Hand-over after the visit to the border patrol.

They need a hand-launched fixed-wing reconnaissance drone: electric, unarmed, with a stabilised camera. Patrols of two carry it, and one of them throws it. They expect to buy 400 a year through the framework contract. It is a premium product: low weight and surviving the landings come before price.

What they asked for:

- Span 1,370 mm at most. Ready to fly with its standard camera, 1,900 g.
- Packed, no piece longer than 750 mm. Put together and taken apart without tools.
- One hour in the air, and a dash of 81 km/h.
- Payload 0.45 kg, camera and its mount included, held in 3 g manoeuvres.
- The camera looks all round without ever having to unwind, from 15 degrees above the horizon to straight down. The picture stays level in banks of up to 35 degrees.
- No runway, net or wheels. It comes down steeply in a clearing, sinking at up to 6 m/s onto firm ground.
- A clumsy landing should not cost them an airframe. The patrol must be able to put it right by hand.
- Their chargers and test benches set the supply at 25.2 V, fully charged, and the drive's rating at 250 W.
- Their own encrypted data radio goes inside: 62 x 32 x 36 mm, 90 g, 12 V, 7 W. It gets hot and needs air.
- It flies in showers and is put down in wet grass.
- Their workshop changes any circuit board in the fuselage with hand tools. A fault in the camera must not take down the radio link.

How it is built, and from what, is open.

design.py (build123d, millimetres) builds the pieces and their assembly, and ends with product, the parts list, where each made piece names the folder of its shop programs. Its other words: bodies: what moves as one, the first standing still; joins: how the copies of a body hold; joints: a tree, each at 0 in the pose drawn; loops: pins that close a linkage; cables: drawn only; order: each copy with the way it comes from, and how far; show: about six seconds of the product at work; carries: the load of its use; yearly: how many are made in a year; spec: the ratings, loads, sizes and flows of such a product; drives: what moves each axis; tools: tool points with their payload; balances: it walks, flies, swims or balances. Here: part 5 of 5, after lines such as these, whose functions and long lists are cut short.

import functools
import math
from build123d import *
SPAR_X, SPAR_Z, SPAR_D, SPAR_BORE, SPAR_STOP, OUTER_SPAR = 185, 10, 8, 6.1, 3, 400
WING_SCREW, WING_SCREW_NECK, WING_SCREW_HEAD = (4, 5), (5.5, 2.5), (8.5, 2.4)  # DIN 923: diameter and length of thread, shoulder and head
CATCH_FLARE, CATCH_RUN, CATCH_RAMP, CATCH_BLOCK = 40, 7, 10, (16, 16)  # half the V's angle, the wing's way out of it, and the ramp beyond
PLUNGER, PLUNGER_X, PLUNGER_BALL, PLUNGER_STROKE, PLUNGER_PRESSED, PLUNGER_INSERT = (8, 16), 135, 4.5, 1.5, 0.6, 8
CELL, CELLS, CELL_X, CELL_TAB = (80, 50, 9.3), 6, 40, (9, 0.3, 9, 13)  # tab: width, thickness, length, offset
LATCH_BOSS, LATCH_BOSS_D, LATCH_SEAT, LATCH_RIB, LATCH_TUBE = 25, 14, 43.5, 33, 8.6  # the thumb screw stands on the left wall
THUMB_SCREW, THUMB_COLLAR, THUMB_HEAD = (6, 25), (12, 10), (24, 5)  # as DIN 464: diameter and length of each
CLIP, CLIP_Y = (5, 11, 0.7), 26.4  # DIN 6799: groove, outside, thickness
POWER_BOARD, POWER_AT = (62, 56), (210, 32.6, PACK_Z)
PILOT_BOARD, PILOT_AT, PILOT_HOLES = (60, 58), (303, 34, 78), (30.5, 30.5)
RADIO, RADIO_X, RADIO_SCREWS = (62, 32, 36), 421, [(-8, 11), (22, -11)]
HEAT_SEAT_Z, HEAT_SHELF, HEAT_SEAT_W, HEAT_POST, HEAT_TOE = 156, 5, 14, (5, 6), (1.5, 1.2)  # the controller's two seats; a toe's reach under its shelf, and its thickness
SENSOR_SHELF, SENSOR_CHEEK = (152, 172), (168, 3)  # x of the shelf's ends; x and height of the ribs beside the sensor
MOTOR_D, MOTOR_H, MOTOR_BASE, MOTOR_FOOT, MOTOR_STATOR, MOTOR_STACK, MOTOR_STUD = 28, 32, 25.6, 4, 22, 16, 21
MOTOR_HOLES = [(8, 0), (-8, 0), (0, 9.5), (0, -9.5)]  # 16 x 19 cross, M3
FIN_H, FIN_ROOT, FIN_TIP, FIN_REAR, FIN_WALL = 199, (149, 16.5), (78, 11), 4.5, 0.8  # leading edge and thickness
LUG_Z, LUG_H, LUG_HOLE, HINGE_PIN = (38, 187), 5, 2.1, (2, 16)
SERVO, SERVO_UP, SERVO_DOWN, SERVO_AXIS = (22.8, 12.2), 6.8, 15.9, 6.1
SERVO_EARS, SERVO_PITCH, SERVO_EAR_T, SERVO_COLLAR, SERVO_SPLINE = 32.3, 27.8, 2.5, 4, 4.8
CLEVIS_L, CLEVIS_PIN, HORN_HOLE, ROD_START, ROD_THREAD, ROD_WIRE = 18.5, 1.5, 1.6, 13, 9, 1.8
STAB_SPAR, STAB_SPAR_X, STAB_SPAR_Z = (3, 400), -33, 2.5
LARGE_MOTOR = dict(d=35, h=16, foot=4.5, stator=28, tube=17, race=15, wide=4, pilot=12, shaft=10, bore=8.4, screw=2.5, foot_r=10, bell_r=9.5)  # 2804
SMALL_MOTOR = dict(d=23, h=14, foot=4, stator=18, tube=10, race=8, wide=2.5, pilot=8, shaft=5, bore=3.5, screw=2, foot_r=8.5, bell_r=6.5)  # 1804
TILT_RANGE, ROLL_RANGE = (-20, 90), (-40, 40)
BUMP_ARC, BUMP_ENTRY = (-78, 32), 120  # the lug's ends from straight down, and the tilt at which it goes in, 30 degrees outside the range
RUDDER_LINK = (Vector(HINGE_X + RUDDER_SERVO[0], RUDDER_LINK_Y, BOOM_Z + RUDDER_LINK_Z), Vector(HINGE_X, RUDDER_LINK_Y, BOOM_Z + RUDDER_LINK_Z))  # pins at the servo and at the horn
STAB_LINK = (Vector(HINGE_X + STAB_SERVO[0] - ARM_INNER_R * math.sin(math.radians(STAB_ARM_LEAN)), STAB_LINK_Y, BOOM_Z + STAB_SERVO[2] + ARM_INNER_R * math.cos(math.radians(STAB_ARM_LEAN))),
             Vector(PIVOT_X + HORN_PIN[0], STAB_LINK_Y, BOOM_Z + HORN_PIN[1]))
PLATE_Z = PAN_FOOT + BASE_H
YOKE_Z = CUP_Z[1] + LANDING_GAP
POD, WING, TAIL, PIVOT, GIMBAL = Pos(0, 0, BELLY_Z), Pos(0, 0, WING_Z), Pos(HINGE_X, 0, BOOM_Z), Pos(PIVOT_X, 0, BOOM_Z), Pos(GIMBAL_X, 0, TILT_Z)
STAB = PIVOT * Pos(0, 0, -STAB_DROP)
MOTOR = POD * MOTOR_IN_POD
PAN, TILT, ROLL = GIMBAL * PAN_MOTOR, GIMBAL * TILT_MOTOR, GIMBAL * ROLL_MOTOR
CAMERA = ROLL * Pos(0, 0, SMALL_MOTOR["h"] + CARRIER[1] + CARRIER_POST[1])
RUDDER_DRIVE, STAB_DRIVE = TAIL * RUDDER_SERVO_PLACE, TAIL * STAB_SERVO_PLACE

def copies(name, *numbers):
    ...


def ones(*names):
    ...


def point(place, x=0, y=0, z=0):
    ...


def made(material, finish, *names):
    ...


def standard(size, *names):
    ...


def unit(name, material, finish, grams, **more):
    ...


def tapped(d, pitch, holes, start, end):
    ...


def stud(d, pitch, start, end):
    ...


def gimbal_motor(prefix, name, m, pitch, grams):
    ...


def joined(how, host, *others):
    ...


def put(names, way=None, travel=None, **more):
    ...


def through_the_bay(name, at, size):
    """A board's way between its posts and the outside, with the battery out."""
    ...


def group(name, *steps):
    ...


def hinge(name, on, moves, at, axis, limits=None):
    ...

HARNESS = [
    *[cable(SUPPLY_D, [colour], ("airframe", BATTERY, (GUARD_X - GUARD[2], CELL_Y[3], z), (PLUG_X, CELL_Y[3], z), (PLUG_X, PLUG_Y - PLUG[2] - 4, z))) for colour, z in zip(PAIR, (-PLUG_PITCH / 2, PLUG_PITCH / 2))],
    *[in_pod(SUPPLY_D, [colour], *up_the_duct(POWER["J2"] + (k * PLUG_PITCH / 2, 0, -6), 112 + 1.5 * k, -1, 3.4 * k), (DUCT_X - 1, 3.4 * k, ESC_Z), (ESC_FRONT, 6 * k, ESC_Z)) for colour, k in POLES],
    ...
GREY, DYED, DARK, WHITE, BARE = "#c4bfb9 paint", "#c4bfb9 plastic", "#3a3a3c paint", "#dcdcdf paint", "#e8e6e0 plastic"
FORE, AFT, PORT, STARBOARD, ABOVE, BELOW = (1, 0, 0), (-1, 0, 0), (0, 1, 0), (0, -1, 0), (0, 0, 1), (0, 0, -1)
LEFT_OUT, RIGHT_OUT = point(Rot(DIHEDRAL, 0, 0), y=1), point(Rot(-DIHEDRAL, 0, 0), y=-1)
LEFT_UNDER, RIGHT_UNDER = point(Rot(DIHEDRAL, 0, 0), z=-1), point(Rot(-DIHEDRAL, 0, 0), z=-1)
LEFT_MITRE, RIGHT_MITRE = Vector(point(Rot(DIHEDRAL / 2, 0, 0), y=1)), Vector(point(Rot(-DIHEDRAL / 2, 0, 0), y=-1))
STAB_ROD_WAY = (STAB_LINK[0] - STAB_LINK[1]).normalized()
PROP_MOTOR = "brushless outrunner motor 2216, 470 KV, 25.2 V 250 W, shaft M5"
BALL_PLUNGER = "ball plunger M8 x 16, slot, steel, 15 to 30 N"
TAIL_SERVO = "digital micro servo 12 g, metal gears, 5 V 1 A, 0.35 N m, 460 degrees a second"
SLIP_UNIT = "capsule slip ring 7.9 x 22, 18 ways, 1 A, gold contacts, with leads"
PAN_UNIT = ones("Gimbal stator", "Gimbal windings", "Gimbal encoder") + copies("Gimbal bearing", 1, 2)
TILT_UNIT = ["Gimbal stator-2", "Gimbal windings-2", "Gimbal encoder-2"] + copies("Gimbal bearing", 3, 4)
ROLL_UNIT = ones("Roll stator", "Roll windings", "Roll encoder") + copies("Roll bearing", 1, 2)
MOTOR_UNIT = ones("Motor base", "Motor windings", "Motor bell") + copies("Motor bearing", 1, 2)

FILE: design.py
def outer_panel(side, rib, n, magnets, out, under, mitre):
    return group(f"{side.lower()} panel", put(f"{side} core-1"), put(f"Outer spar-{n}", under, 30), put(rib, -Vector(out), 30), put(f"Tip rib-{n}", out, 10), put(f"Outer skin-{n}", under, 10),
                 put(f"{side} cloth-1", -Vector(under), 30), put(f"{side} tape-1", FORE, 25), put(magnets, -mitre, 10))


# It balances 85 behind the leading edge, at 37% of the mean chord; its neutral point lies at 49%. It stalls at 36 km/h and cruises at 46 on about 75 W.
product = {
    "name": "Hand-launched fixed-wing reconnaissance drone",
    "yearly": 400,
    "pieces": {
        **made("PA6", GREY, "Left pod shell", "Right pod shell", "Nose"),
        **made("PA12", GREY, "Wing saddle", "Joint rib A", "Joint rib B", "Tail fitting", "Stabilator root"),
        **made("PA12", BARE, "Firewall", "Landing frame", "Front bulkhead", "Nose baffle", "Wing keel", "Boom bung", "Gimbal plate", "Landing yoke", "Plug carrier", "Controller seat"),
        **made("PA12", "#8d8885 paint", "Fin"),
        **made("PA12", "#5c5c5e paint", "Rudder", "Stabilator cradle"),
        **made("ABS V0", "#3a3a3c plastic", "Battery case"),
        **made("aluminium A356", WHITE, "Gimbal arm"),
        **made("PA12", WHITE, "Gimbal base", "Bump ring", "Tilt cap", "Ball housing", "Ball dome", "Ball skid", "Spinner"),
        **made("foam", DYED, "Centre core", "Left core", "Right core", "Stabilator core", "Belly pad"),
        **made("fabric", GREY, "Centre cloth", "Left cloth", "Right cloth", "Left stabilator cloth", "Right stabilator cloth"),  # aramid cloth in epoxy, stiff once it has cured
        **made("phenolic laminate", DYED, "Centre skin", "Outer skin", "Spar doubler", "Tip rib", "Stabilator skin", "Servo hatch"),
        **made("ABS V0", DARK, "Battery cover"),
        **made("aluminium 6061-T6", GREY, "Boom socket"),
        **made("aluminium 6061-T6", "aluminium", "Motor mount", "Spinner backplate"),
        **made("aluminium 6061-T6", "black anodised", "Lens bezel", "Camera carrier"),
        **made("aluminium 5052-H32", "aluminium", "Heat plate", "Nose tray"),
        **made("alloy steel 42CrMo4", "blackened steel", "Wing joiner"),
        **made("foam", "black plastic", "Landing pad"),
        **made("stainless steel 304", "stainless steel", "Locating pin", "Rudder pushrod", "Stabilator pushrod"),
        **made("FR4", "green", "Power board", "Autopilot board", "Gimbal board", "Payload board"),
        **standard("TAPPING 2.2x6.5", "Nose screw", "Board screw", "Tray screw", "Hatch screw", "Payload screw", "Heat plate screw"),
        **standard("TAPPING 2.2x9.5", "Autopilot screw", "Servo screw", "Dome screw", "Bezel screw"),
        **standard("TAPPING 2.9x9.5", "Saddle screw"),
        **standard("ISO4762 M2x5", "Radio screw", "Carrier screw", "Camera screw"),
        **standard("ISO4762 M2x6", "Mount screw", "Roll motor screw"),
        **standard("ISO4762 M2x12", "Spinner screw"),
        **standard("ISO4762 M2.5x5", "Pan motor screw", "Housing screw"),
        **standard("ISO4762 M2.5x6", "Arm screw"),
        **standard("ISO4762 M2.5x20", "Cap screw"),
        **standard("ISO4762 M3x6", "Motor screw"),
        **standard("INSERT M4x6", "Keel insert"),
        **standard("INSERT M6x6", "Battery insert"),
        **standard("INSERT M8x8", "Plunger insert"),
        **standard("DIN6799 5", "Battery clip"),
        **standard("INSERT M2x4", "Mount insert"),
        **standard("ISO4032 M2", "Lock nut"),
        **standard("ISO7089 M5", "Propeller washer"),
        **standard("ISO7040 M5", "Propeller nut"),
        **standard("MAGNET 8x3", "Wing magnet", "Payload magnet"),
        **standard("DIN6799 2.3", "Pivot clip"),
        **standard("ISO2338 3x28", "Stabilator dowel"),
        "Pivot pin": unit("headed hinge pin 3 h9, grip 32.2, grooved for an E-clip", "stainless steel", "stainless steel", 2),
        "Wing screw": unit("slotted pan head screw with shoulder M4 x 2.5, DIN 923", "stainless steel", "stainless steel", 1.9, threads=stud(WING_SCREW[0], 0.7, 0, -WING_SCREW[1])),
        "Plunger": unit(BALL_PLUNGER, "steel", "blackened steel", 4.79, threads=stud(PLUNGER[0], 1.25, 0, -PLUNGER[1])),
        "Plunger ball": unit(BALL_PLUNGER, "bearing steel", "steel", 0.37),
        "Thumb screw": unit("nylon captive thumb screw M6 x 25, head 24 x 15, grooved for its clip", "PA6", "black plastic", 4.4, threads=stud(THUMB_SCREW[0], 1, CLIP_Y - CLIP[2] - LATCH_SEAT, -THUMB_SCREW[1])),
        "Boom": unit("roll-wrapped carbon tube 26 x 25 x 604, ground, drilled and notched", "carbon fibre", GREY, 37),  # stock tube, which the maker drills and paints
        "Centre spar": unit("roll-wrapped carbon tube 8 x 6.1 x 474", "carbon fibre", "black", 15.5),  # wrapped on a ground mandrel, with hoop plies against splitting
        "Outer spar": unit("roll-wrapped carbon tube 8 x 6.1 x 400", "carbon fibre", "black", 13),
        "Stabilator spar": unit("pultruded carbon rod 3 x 400", "carbon fibre", "black", 4.4),
        **{f"{name} tape": unit("self-adhesive glass cloth tape 0.1", "glass cloth", DYED, grams, flexible=True) for name, grams in (("Centre", 1.6), ("Left", 1.4), ("Right", 1.4), ("Left stabilator", 0.4), ("Right stabilator", 0.4))},
        "Cell": unit("lithium polymer pouch cell 935080, 3.7 V, 4000 mAh, 20 A", "foil pouch, lithium polymer", "silver foil", 76),
        "Protection board": unit("6S lithium protection board 25.2 V 30 A, with balancer and thermistor", "circuit board", "green plastic", 10),
        "Battery plug": unit("XT30U-F plug 15 A", "PA6, brass", "yellow plastic", 1.2),
        "Battery socket": unit("XT30UPB-M board socket 15 A", "PA6, brass", "yellow plastic", 1),
        "Boom plug": unit("concentric ring contact, 4 poles 3 A", "PA6, brass", "black plastic", 2),
        "Boom receptacle": unit("concentric spring-pin contact, 4 poles 3 A", "PA6, brass", "black plastic", 2.5),
        "Payload plug": unit("spring-pin plug for a board, 3 x 8 poles at 2.54, 2 A", "PA6, brass", "black plastic", 1.8),
        "Payload receptacle": unit("receptacle for spring pins, 3 x 8 pads at 2.54, 2 A, with moulded-in leads", "PA6, brass", "black plastic", 1.5),
        "Slip ring": unit(SLIP_UNIT, "POM, brass", "black plastic", 2.5),
        "Slip ring rotor": unit(SLIP_UNIT, "POM, brass", "black plastic", 1.5),
        "Servo socket": unit("wire-to-wire socket, 3 poles at 1.25, 1 A, keyed", "PA6, brass", "white plastic", 0.15),
        "Servo plug": unit("wire-to-wire plug, 3 poles at 1.25, 1 A, keyed", "PA6, brass", "white plastic", 0.1),
        "Snap button": unit("tube snap button 6 mm, single, for 26 mm tube", "spring steel", "zinc steel", 4, flexible=True),
        "Satellite receiver": unit("GNSS receiver with patch antenna 5 V 0.25 W", "circuit board, ceramic", "#b08a5a plastic", 14),
        "Data radio": unit("encrypted data and video radio 12 V 7 W, with heat sink", "aluminium", "black anodised", 90, threads=tapped(2, 0.4, [(x, -y) for x, y in RADIO_SCREWS], 0, 5)),
        "Dipole": unit("self-adhesive dipole antenna 70 x 10", "polyimide, copper", "black plastic", 1),
        "Speed controller": unit("brushless speed controller 25.2 V 20 A, with brake and 2 mm bullet sockets", "aluminium, circuit board", "blue anodised", 18),
        "Airspeed sensor": unit("differential pressure sensor module with two nipples, 5 V, I2C", "PA6", "black plastic", 3),
        "Pitot tube": unit("pitot-static probe 3 x 32 with two nipples", "stainless steel", "stainless steel", 2.5),
        "Pitot hose": unit("silicone hose 2.5 x 4.5", "silicone", "clear", 0.3),
        "Motor base": unit(PROP_MOTOR, "aluminium 7075", "black anodised", 8, threads=tapped(3, 0.5, MOTOR_HOLES, 0, MOTOR_FOOT)),
        "Motor windings": unit(PROP_MOTOR, "copper on silicon steel", "copper", 30),
        "Motor bearing": unit(PROP_MOTOR, "bearing steel", "steel", 1),
        "Motor bell": unit(PROP_MOTOR, "aluminium and steel", "grey anodised", 30, threads=stud(5, 0.8, MOTOR_H + 8, MOTOR_H + MOTOR_STUD)),
        "Propeller": unit("two-blade propeller 9 x 6, bore 5", "PA6-GF30", "black plastic", 12),
        "Servo": unit(TAIL_SERVO, "PA6, glass-filled", "black plastic", 11),
        "Servo arm": unit(TAIL_SERVO, "POM, brass", "white plastic", 1.1),
        "Servo pad": unit("self-adhesive foam pad 12 x 16 x 1.5", "foam", "black rubber", 0.05),
        "Hinge pin": unit("half-length taper grooved pin 2 x 16, DIN 1472", "stainless steel", "stainless steel", 0.4),
        "Clevis pin": unit("half-length taper grooved pin 1.5 x 5, DIN 1472", "stainless steel", "stainless steel", 0.07),
        "Clevis": unit("nylon clevis M2", "PA6", "black plastic", 0.3, threads=[{"male": False, "d": 2, "pitch": 0.4, "from": [CLEVIS_L, 0, 0], "to": [CLEVIS_L - 7.5, 0, 0]}]),
        "Pivot bush": unit("flanged polymer bush 3 x 4.5 x 5", "POM", "black plastic", 0.1),
        "Gimbal damper": unit("silicone ball damper 10 x 7.5", "silicone", "blue rubber", 0.6),
        "Board grommet": unit("silicone board grommet M2", "silicone", "blue rubber", 0.1),
        **gimbal_motor("Gimbal", "hollow-shaft gimbal motor 2804 with magnetic encoder, 12 V 0.8 A, 0.05 N m", LARGE_MOTOR, 0.45, (8, 14, 0.4, 1, 15)),
        **gimbal_motor("Roll", "hollow-shaft gimbal motor 1804 with magnetic encoder, 12 V 0.5 A, 0.02 N m", SMALL_MOTOR, 0.4, (3.5, 5, 0.2, 0.4, 6)),
        "Camera": unit("HD board camera 25 x 25 with inertial sensor and M12 lens, 12 V 1.2 W", "circuit board, glass", "black plastic", 14),
        "Window": unit("coated glass window 26 x 1.5", "glass", "clear", 2),
    },
    "bodies": {
        "airframe": ones("Left pod shell"),  # wing, boom, battery and gimbal come off by hand, and the gimbal floats on its dampers and pads
        "propeller": ones("Motor bell", "Spinner backplate", "Propeller", "Propeller washer", "Propeller nut", "Spinner") + copies("Spinner screw", 1, 2),
        "rudder": ones("Rudder") + copies("Hinge pin", 1, 2),
        "rudder arm": ones("Servo arm"),
        "rudder link": ones("Rudder pushrod") + copies("Clevis", 1, 2) + copies("Clevis pin", 1, 2) + copies("Lock nut", 1, 2),
        "stabilator": ones("Stabilator cradle", "Pivot pin", "Pivot clip", "Stabilator core", "Stabilator root", "Stabilator spar", "Left stabilator cloth", "Right stabilator cloth", "Left stabilator tape", "Right stabilator tape")
        + copies("Stabilator skin", 1, 2) + copies("Stabilator dowel", 1, 2),
        "stabilator arm": copies("Servo arm", 2),
        "stabilator link": ones("Stabilator pushrod") + copies("Clevis", 3, 4) + copies("Clevis pin", 3, 4) + copies("Lock nut", 3, 4),
        "gimbal arm": ones("Gimbal rotor", "Gimbal arm", "Bump ring", "Tilt cap", "Slip ring rotor") + TILT_UNIT + copies("Arm screw", 1, 2, 3, 4) + copies("Cap screw", 1, 2, 3),
        "ball": copies("Gimbal rotor", 2) + ones("Ball housing", "Ball dome", "Ball skid", "Lens bezel", "Window") + ROLL_UNIT + copies("Housing screw", 1, 2, 3, 4) + copies("Roll motor screw", 1, 2, 3)
        + copies("Dome screw", 1, 2) + copies("Bezel screw", 1, 2),
        "camera": ones("Roll rotor", "Camera carrier", "Camera") + copies("Carrier screw", 1, 2, 3, 4) + copies("Camera screw", 1, 2, 3, 4),
    },
    "joins": [  # screws in metal threads go in with thread locker
        *joined("glue", "Left pod shell-1", *ones("Right pod shell", "Dipole")),  # methacrylate adhesive for nylon, here and on all that lies between the shells
        *[join for shell in ones("Left pod shell", "Right pod shell")
          for join in joined("glue", shell, *ones("Firewall", "Landing frame", "Front bulkhead", "Boom socket", "Pitot tube", "Belly pad"), *copies("Controller seat", 1, 2))],
        *joined("snap", "Airspeed sensor-1", *ones("Left pod shell", "Right pod shell")),
        *joined("glue", "Front bulkhead-1", "Landing frame-1"),
        *joined("glue", "Nose-1", "Nose baffle-1"),
        *[join for pad in copies("Landing pad", 1, 2) for join in joined("glue", pad, *ones("Landing frame", "Landing yoke"))],  # contact adhesive, which a hot knife parts
        *joined("glue", "Boom socket-1", "Boom receptacle-1"),
        *[join for hose in copies("Pitot hose", 1, 2) for join in joined("press", hose, *ones("Airspeed sensor", "Pitot tube"))],
        *joined("glue", "Heat plate-1", "Speed controller-1"),  # thermal adhesive; the two are changed as one
        *joined("glue", "Nose tray-1", "Satellite receiver-1"),  # foam tape, which peels off
        *joined("press", "Firewall-1", *copies("Mount insert", 1, 2, 3, 4)),  # all inserts are knurled and melted in, not pressed cold
        *joined("press", "Wing keel-1", *copies("Keel insert", 1, 2, 3)),
        *joined("press", "Wing saddle-1", "Plunger insert-1"),
        *joined("snap", "Wing keel-1", "Plunger ball-1"),
        *[[f"{name} tape-1", f"{name} cloth-1", "glue"] for name in ("Centre", "Left", "Right", "Left stabilator", "Right stabilator")],
        *joined("glue", "Centre core-1", *ones("Centre cloth", "Centre skin", "Centre spar", "Wing keel", "Joint rib A", "Joint rib B")),
        *joined("glue", "Centre skin-1", *ones("Spar doubler", "Wing keel", "Joint rib A", "Joint rib B")),
        *joined("glue", "Centre spar-1", *ones("Wing keel", "Joint rib A", "Joint rib B"), *copies("Wing joiner", 1, 2)),
        *joined("glue", "Joint rib A-1", "Locating pin-1", *copies("Wing magnet", 1, 2)),
        *joined("glue", "Joint rib B-1", "Locating pin-2", *copies("Wing magnet", 3, 4)),
        *joined("glue", "Left core-1", "Left cloth-1", "Outer skin-1", "Outer spar-1", "Tip rib-1", "Joint rib B-2"),
        *joined("glue", "Right core-1", "Right cloth-1", "Outer skin-2", "Outer spar-2", "Tip rib-2", "Joint rib A-2"),
        *joined("glue", "Joint rib B-2", "Outer spar-1", "Outer skin-1", *copies("Wing magnet", 5, 6)),
        *joined("glue", "Joint rib A-2", "Outer spar-2", "Outer skin-2", *copies("Wing magnet", 7, 8)),
        *[[f"Wing magnet-{n}", f"Wing magnet-{n + 4}", "magnet"] for n in (1, 2, 3, 4)],
        *joined("glue", "Battery case-1", *ones("Battery cover", "Cell")),
        *joined("glue", "Plug carrier-1", "Battery plug-1"),
        *[[f"Cell-{n}", f"Cell-{n + 1}", "glue"] for n in range(1, CELLS)],  # transfer tape, also under the first cell
        *joined("solder", "Protection board-1", *copies("Cell", *range(1, CELLS + 1))),
        *joined("press", "Battery case-1", "Battery insert-1"),
        *joined("solder", "Power board-1", "Battery socket-1"),
        *joined("glue", "Boom-1", *ones("Boom bung", "Fin", "Tail fitting")),
        *joined("glue", "Boom bung-1", "Boom plug-1"),
        *joined("snap", "Snap button-1", "Boom-1", "Boom socket-1"),
        *joined("press", "Tail fitting-1", *copies("Pivot bush", 1, 2)),  # sold oversize for a reamed bore; the cradle's cheeks keep them in
        *joined("glue", "Fin-1", "Servo pad-1", *copies("Servo socket", 1, 2)),
        *[[f"Servo plug-{n}", f"Servo socket-{n}", "press"] for n in (1, 2)],
        *joined("press", "Rudder-1", *copies("Hinge pin", 1, 2)),
        *[[f"Clevis pin-{n}", f"Clevis-{n}", "press"] for n in (1, 2, 3, 4)],
        *joined("press", "Stabilator cradle-1", *copies("Stabilator dowel", 1, 2)),
        *joined("glue", "Stabilator core-1", *ones("Stabilator root", "Stabilator spar", "Left stabilator cloth", "Right stabilator cloth"), *copies("Stabilator skin", 1, 2)),
        *joined("glue", "Stabilator root-1", "Stabilator spar-1", *copies("Stabilator skin", 1, 2)),
        *joined("snap", "Stabilator cradle-1", "Stabilator root-1"),
        *joined("snap", "Landing yoke-1", *copies("Gimbal damper", 1, 2, 3, 4)),
        *joined("snap", "Gimbal plate-1", *copies("Gimbal damper", 1, 2, 3, 4)),
        *joined("glue", "Gimbal plate-1", "Payload receptacle-1", *copies("Payload magnet", 1, 2, 3, 4)),
        *joined("glue", "Gimbal base-1", *copies("Payload magnet", 5, 6, 7, 8)),
        *joined("solder", "Payload board-1", "Payload plug-1"),
        *joined("glue", "Gimbal base-1", "Slip ring-1"),
        *joined("glue", "Gimbal arm-1", "Bump ring-1"),
        *[[f"Payload magnet-{n}", f"Payload magnet-{n + 4}", "magnet"] for n in (1, 2, 3, 4)],
        *joined("glue", "Ball housing-1", "Ball skid-1"),
        *joined("glue", "Lens bezel-1", "Window-1"),
    ],

    "joints": [
        hinge("propeller", "airframe", "propeller", point(MOTOR), FORE),
        hinge("rudder", "airframe", "rudder", point(TAIL, z=LUG_Z[0]), ABOVE, [-25, 25]),
        hinge("rudder servo", "airframe", "rudder arm", point(RUDDER_DRIVE, z=SERVO_UP + SERVO_COLLAR), ABOVE, [-35, 35]),
        hinge("rudder clevis", "rudder arm", "rudder link", RUDDER_LINK[0], ABOVE),
        hinge("stabilator", "airframe", "stabilator", point(PIVOT), PORT, [-15, 40]),
        hinge("stabilator servo", "airframe", "stabilator arm", point(STAB_DRIVE, z=SERVO_UP + SERVO_COLLAR), PORT, [-38, 84]),
        hinge("stabilator clevis", "stabilator arm", "stabilator link", STAB_LINK[0], PORT),
        hinge("pan", "airframe", "gimbal arm", point(PAN, z=LARGE_MOTOR["h"] / 2), ABOVE),
        hinge("tilt", "gimbal arm", "ball", point(TILT, z=LARGE_MOTOR["h"] / 2), PORT, TILT_RANGE),
        hinge("roll", "ball", "camera", point(ROLL, z=SMALL_MOTOR["h"] / 2), FORE, ROLL_RANGE),
    ],
    "loops": [{"between": ["rudder link", "rudder"], "at": list(RUDDER_LINK[1]), "axis": ABOVE}, {"between": ["stabilator link", "stabilator"], "at": list(STAB_LINK[1]), "axis": PORT}],
    "drives": [
        {"joint": "propeller", "by": ones("Motor base", "Motor bell"), "rated": 0.15, "peak": 0.19, "speed": 60000},
        {"joint": "rudder", "by": ones("Servo", "Servo arm"), "rated": 0.13, "peak": 0.38, "speed": 400},
        {"joint": "stabilator", "by": ["Servo-2", "Servo arm-2"], "rated": 0.21, "peak": 0.63, "speed": 220},  # through the linkage, 1.8 to 1 at the least
        {"joint": "pan", "by": ones("Gimbal stator", "Gimbal rotor"), "rated": 0.03, "peak": 0.05, "speed": 105},
        {"joint": "tilt", "by": ["Gimbal stator-2", "Gimbal rotor-2"], "rated": 0.03, "peak": 0.05, "speed": 105},
        {"joint": "roll", "by": ones("Roll stator", "Roll rotor"), "rated": 0.012, "peak": 0.02, "speed": 100},
    ],
    "tools": [{"on": "Camera-1", "at": point(CAMERA, z=28), "payload_kg": 0},  # the three gimbal axes carry the camera and nothing more
              {"on": "Gimbal plate-1", "at": point(GIMBAL, z=PLATE_Z), "payload_kg": 0.45}],
    "balances": True,  # it flies, held level by its autopilot; on the ground it lies on skid and tail
    "cables": [lead for leads in HARNESS for lead in leads],
    "order": [
        put("Left pod shell-1"),
        put("Dipole-1", STARBOARD, 60),
        group("receptacle plate", put("Gimbal plate-1"), put(["Payload receptacle-1"] + copies("Payload magnet", 1, 2, 3, 4), BELOW, 10)),
        group("payload mount", put("Landing yoke-1"), put(copies("Gimbal damper", 1, 2, 3, 4), ABOVE, 8), put("@receptacle plate", ABOVE, 8), put(copies("Landing pad", 1, 2), ABOVE, 15)),
        group("front frame", put("Landing frame-1"), put("@payload mount", BELOW, 50), put("Front bulkhead-1", FORE, 15)),
        put("@front frame", STARBOARD, 60),
        group("air data", put("Pitot tube-1"), put(copies("Pitot hose", 1, 2), AFT, 10)),
        put("@air data", STARBOARD, 20),
        group("firewall", put("Firewall-1"), put(copies("Mount insert", 1, 2, 3, 4), AFT, 10)),
        put("@firewall", STARBOARD, 35),
        put("Right pod shell-1", STARBOARD, 60),
        group("boom seat", put("Boom socket-1"), put("Boom receptacle-1", FORE, 15)),
        put("@boom seat", AFT, 25),
        put("Belly pad-1", BELOW, 15),
        *[put(seat, path=[[way * (HEAT_TOE[0] + 1), 0, 0], [0, 0, 40]]) for seat, way in zip(copies("Controller seat", 1, 2), (-1, 1))],
        group("power supply", put("Power board-1"), put("Battery socket-1", STARBOARD, 10)),  # the pod is bonded shut by now: its electronics go in, and come out, by the battery's bay and under the saddle
        through_the_bay("@power supply", POWER_AT, POWER_BOARD),
        put(copies("Board screw", 1, 2, 3, 4), STARBOARD, 85),
        group("autopilot", put("Autopilot board-1"), put(copies("Board grommet", 1, 2, 3, 4), STARBOARD, 10)),
        through_the_bay("@autopilot", PILOT_AT, PILOT_BOARD),
        put(copies("Autopilot screw", 1, 2, 3, 4), STARBOARD, 90),
        group("controller", put("Heat plate-1"), put("Speed controller-1", ABOVE, 10)),
        put("@controller", ABOVE, 35),
        put(copies("Heat plate screw", 1, 2), ABOVE, 40),
        put("Airspeed sensor-1", path=[[SENSOR_SHELF[0] - SENSOR_SHELF[1], 0, 0], [0, 0, 35]]),
        put("Gimbal board-1", FORE, 40),
        put(copies("Board screw", 5, 6, 7, 8), FORE, 30),
        group("radio tray", put("Nose tray-1"), put("Data radio-1", BELOW, 10), put(copies("Radio screw", 1, 2), ABOVE, 10), put("Satellite receiver-1", ABOVE, 10)),
        put("@radio tray", path=[[0, 0, 1], [30, 0, 0]]),
        put(copies("Tray screw", 1, 2), ABOVE, 40),
        group("motor", put("Motor mount-1"), put(MOTOR_UNIT, AFT, 35), put(copies("Motor screw", 1, 2, 3, 4), FORE, 10)),
        put("@motor", AFT, 30),
        put(copies("Mount screw", 1, 2, 3, 4), AFT, 45),
        group("saddle", put("Wing saddle-1"), put("Plunger insert-1", ABOVE, 12), put(ones("Plunger", "Plunger ball"), BELOW, 20)),
        put("@saddle", ABOVE, 15),
        put(copies("Saddle screw", 1, 2, 3, 4, 5, 6), ABOVE, 15),
        group("nose", put("Nose-1"), put("Nose baffle-1", AFT, 115)),
        put("@nose", FORE, 100),
        put(copies("Nose screw", 1, 2), ABOVE, 10),
        group("camera head", put(ROLL_UNIT + ones("Roll rotor")), put("Camera carrier-1", FORE, 10), put(copies("Carrier screw", 1, 2, 3, 4), FORE, 15), put("Camera-1", FORE, 10), put(copies("Camera screw", 1, 2, 3, 4), FORE, 35)),
        group("bezel", put("Lens bezel-1"), put("Window-1", AFT, 10)),
        group("ball", put("Ball housing-1"), put(TILT_UNIT + copies("Gimbal rotor", 2), STARBOARD, 10), put(copies("Housing screw", 1, 2, 3, 4), PORT, 80), put("@camera head", FORE, 60),
              put(copies("Roll motor screw", 1, 2, 3), AFT, 15), put("@bezel", FORE, 10), put(copies("Bezel screw", 1, 2), FORE, 15), put("Ball dome-1", PORT, 10), put(copies("Dome screw", 1, 2), PORT, 15),
              put("Ball skid-1", BELOW, 10)),
        group("payload contacts", put("Payload board-1"), put("Payload plug-1", ABOVE, 10)),
        group("payload", put("Gimbal base-1"), put(copies("Payload magnet", 5, 6, 7, 8), ABOVE, 10), put(PAN_UNIT + ones("Gimbal rotor"), BELOW, 10), put(copies("Pan motor screw", 1, 2, 3), ABOVE, 15),
              put("Gimbal arm-1", BELOW, 25), put(copies("Arm screw", 1, 2, 3, 4), BELOW, 30), put(ones("Slip ring", "Slip ring rotor"), ABOVE, 45), put("Bump ring-1", PORT, 15),
              put("@ball", PORT, 30, turn={"at": point(GIMBAL), "axis": PORT, "angle": BUMP_ENTRY}),
              put("Tilt cap-1", STARBOARD, 25), put(copies("Cap screw", 1, 2, 3), STARBOARD, 30), put("@payload contacts", ABOVE, 15), put(copies("Payload screw", 1, 2), ABOVE, 15)),
        put("@payload", BELOW, 25),
        group("fin", put("Fin-1"), put("Rudder-1", AFT, 15), put("Hinge pin-1", BELOW, 40), put("Hinge pin-2", ABOVE, 25), put("Servo pad-1", PORT, 25)),
        group("bung", put("Boom bung-1"), put("Boom plug-1", FORE, 15)),
        group("fitting", put("Tail fitting-1"), put("Pivot bush-1", PORT, 10), put("Pivot bush-2", STARBOARD, 10)),
        group("cradle", put("Stabilator cradle-1"), put(copies("Stabilator dowel", 1, 2), AFT, 20)),
        group("rudder rod", put("Rudder pushrod-1"), put("Lock nut-1", FORE, 10), put("Lock nut-2", AFT, 10), put("Clevis-1", FORE, 10), put("Clevis-2", AFT, 10)),
        group("stabilator rod", put("Stabilator pushrod-1"), put("Lock nut-3", STAB_ROD_WAY, 10), put("Lock nut-4", -STAB_ROD_WAY, 10), put("Clevis-3", STAB_ROD_WAY, 10), put("Clevis-4", -STAB_ROD_WAY, 10)),
        group("tail boom", put("Boom-1"), put("Snap button-1", FORE, 85), put("@bung", FORE, 20), put("@fin", ABOVE, 15), put(copies("Servo socket", 1, 2), PORT, 20), put("@fitting", AFT, 25),
              put(ones("Servo", "Servo arm"), PORT, 25), put(["Servo-2", "Servo arm-2"], PORT, 25), put(copies("Servo screw", 1, 2), PORT, 20),
              put(copies("Servo plug", 1, 2), path=[[0, 0, 4], [0, 20, 0]]), put("Servo hatch-1", PORT, 20), put(copies("Hatch screw", 1, 2), PORT, 20), put("@cradle", AFT, 30), put("Pivot pin-1", STARBOARD, 40), put("Pivot clip-1", AFT, 10),
              put("@rudder rod", PORT, 15), put(copies("Clevis pin", 1, 2), ABOVE, 10), put("@stabilator rod", ABOVE, 15), put(copies("Clevis pin", 3, 4), PORT, 10)),
        put("@tail boom", AFT, 80),
        group("root block", put("Stabilator root-1"), put("Stabilator spar-1", PORT, 230)),
        group("stabilator", put("Stabilator core-1"), put("@root block", BELOW, 15), put("Stabilator skin-1", BELOW, 10), put("Stabilator skin-2", BELOW, 10),
              put(ones("Left stabilator cloth", "Right stabilator cloth"), ABOVE, 20), put(ones("Left stabilator tape", "Right stabilator tape"), FORE, 15)),
        put("@stabilator", AFT, 60),
        group("wing spar", put("Wing keel-1"), put(copies("Keel insert", 1, 2, 3), BELOW, 10), put("Centre spar-1", PORT, 260)),
        group("centre panel", put("Centre core-1"), put("@wing spar", BELOW, 25), put("Joint rib A-1", PORT, 20), put("Joint rib B-1", STARBOARD, 20), put("Centre skin-1", BELOW, 10), put("Spar doubler-1", BELOW, 10), put("Centre cloth-1", ABOVE, 30),
              put("Centre tape-1", FORE, 25), put(copies("Wing screw", 1, 2, 3), BELOW, 15),
              put(copies("Wing magnet", 1, 2), LEFT_MITRE, 10), put(copies("Wing magnet", 3, 4), RIGHT_MITRE, 10), put(ones("Wing joiner", "Locating pin"), PORT, 65), put(["Wing joiner-2", "Locating pin-2"], STARBOARD, 65)),
        put("@centre panel", path=[[CATCH_RUN, 0, 0], [0, 0, 15]]),
        outer_panel("Left", "Joint rib B-2", 1, copies("Wing magnet", 5, 6), LEFT_OUT, LEFT_UNDER, LEFT_MITRE),
        put("@left panel", LEFT_OUT, 70),
        outer_panel("Right", "Joint rib A-2", 2, copies("Wing magnet", 7, 8), RIGHT_OUT, RIGHT_UNDER, RIGHT_MITRE),
        put("@right panel", RIGHT_OUT, 70),
        put("Thumb screw-1", PORT, 45),
        put("Battery clip-1", path=[[0, 0, 12], [0, -80, 0]]),
        group("cell stack", put("Cell-1"), *[put(f"Cell-{n}", STARBOARD, 10) for n in range(2, CELLS + 1)], put("Protection board-1", AFT, 10)),
        group("battery", put("Battery case-1"), put("Battery insert-1", PORT, 10), put("Plug carrier-1", AFT, 25), put("Battery plug-1", PORT, 25), put("@cell stack", STARBOARD, 60), put("Battery cover-1", STARBOARD, 10)),
        put("@battery", STARBOARD, 65),
        put("Spinner backplate-1", AFT, 30),
        put("Propeller-1", AFT, 25),
        put("Propeller washer-1", AFT, 15),
        put("Propeller nut-1", AFT, 15),
        put("Spinner-1", AFT, 30),
        put(copies("Spinner screw", 1, 2), AFT, 35),
    ],
    "show": [
        {"move": {"propeller": 720, "rudder": 25, "stabilator": -15}, "seconds": 1, "steady": True},
        {"move": {"propeller": 1800, "rudder": -25, "stabilator": 10, "pan": 150, "tilt": 35, "roll": 30}, "seconds": 1.5, "steady": True},
        {"move": {"propeller": 3240, "rudder": 0, "stabilator": 0, "pan": 360, "tilt": 90, "roll": -30}, "seconds": 2, "steady": True},
        {"move": {"propeller": 3600, "stabilator": 40, "pan": 540, "tilt": TILT_RANGE[0], "roll": 0}, "seconds": 2.5},  # the deep stall: motor off, tail up, and the ball stowed lens aft, where the ground's drag holds it on its stop, skid down
    ],
    "carries": [{"on": copies("Outer spar", 1, 2), "newtons": 63, "way": ABOVE}],  # the outer panels' lift at full throw and 81 km/h, which is 5.4 g
    "spec": {"grams": 1900, "size": [None, 1370, None], "volts": 25.2, "watts": 250,
             "loads": [{"on": "Landing yoke-1", "newtons": 1500, "way": ABOVE, "at": point(GIMBAL, z=YOKE_Z)},  # a landing on the ball on firm ground at 6 m/s of sink, 27 J: 23 in the pads, and 4 in skid, ball, yoke and pod
                       {"on": "Gimbal plate-1", "newtons": 13, "way": BELOW, "at": point(GIMBAL, z=PLATE_Z)},  # the rated payload at 3 g
                       {"on": "Centre spar-1", "newtons": 60, "way": ABOVE, "at": point(WING, SPAR_X, 0, SPAR_Z)},  # the lift of both sides together in a pull-out at 3 g
                       {"on": "Stabilator spar-1", "newtons": 12, "way": BELOW, "at": point(STAB, STAB_SPAR_X, 0, STAB_SPAR_Z)},  # full throw at 81 km/h
                       {"on": "Fin-1", "newtons": 6, "way": PORT, "at": point(TAIL, FIN_TIP[0], 0, FIN_H / 2)},  # full rudder at 81 km/h
                       {"on": "Motor mount-1", "newtons": 12, "way": FORE, "at": point(MOTOR)}]},  # thrust at the launch
}
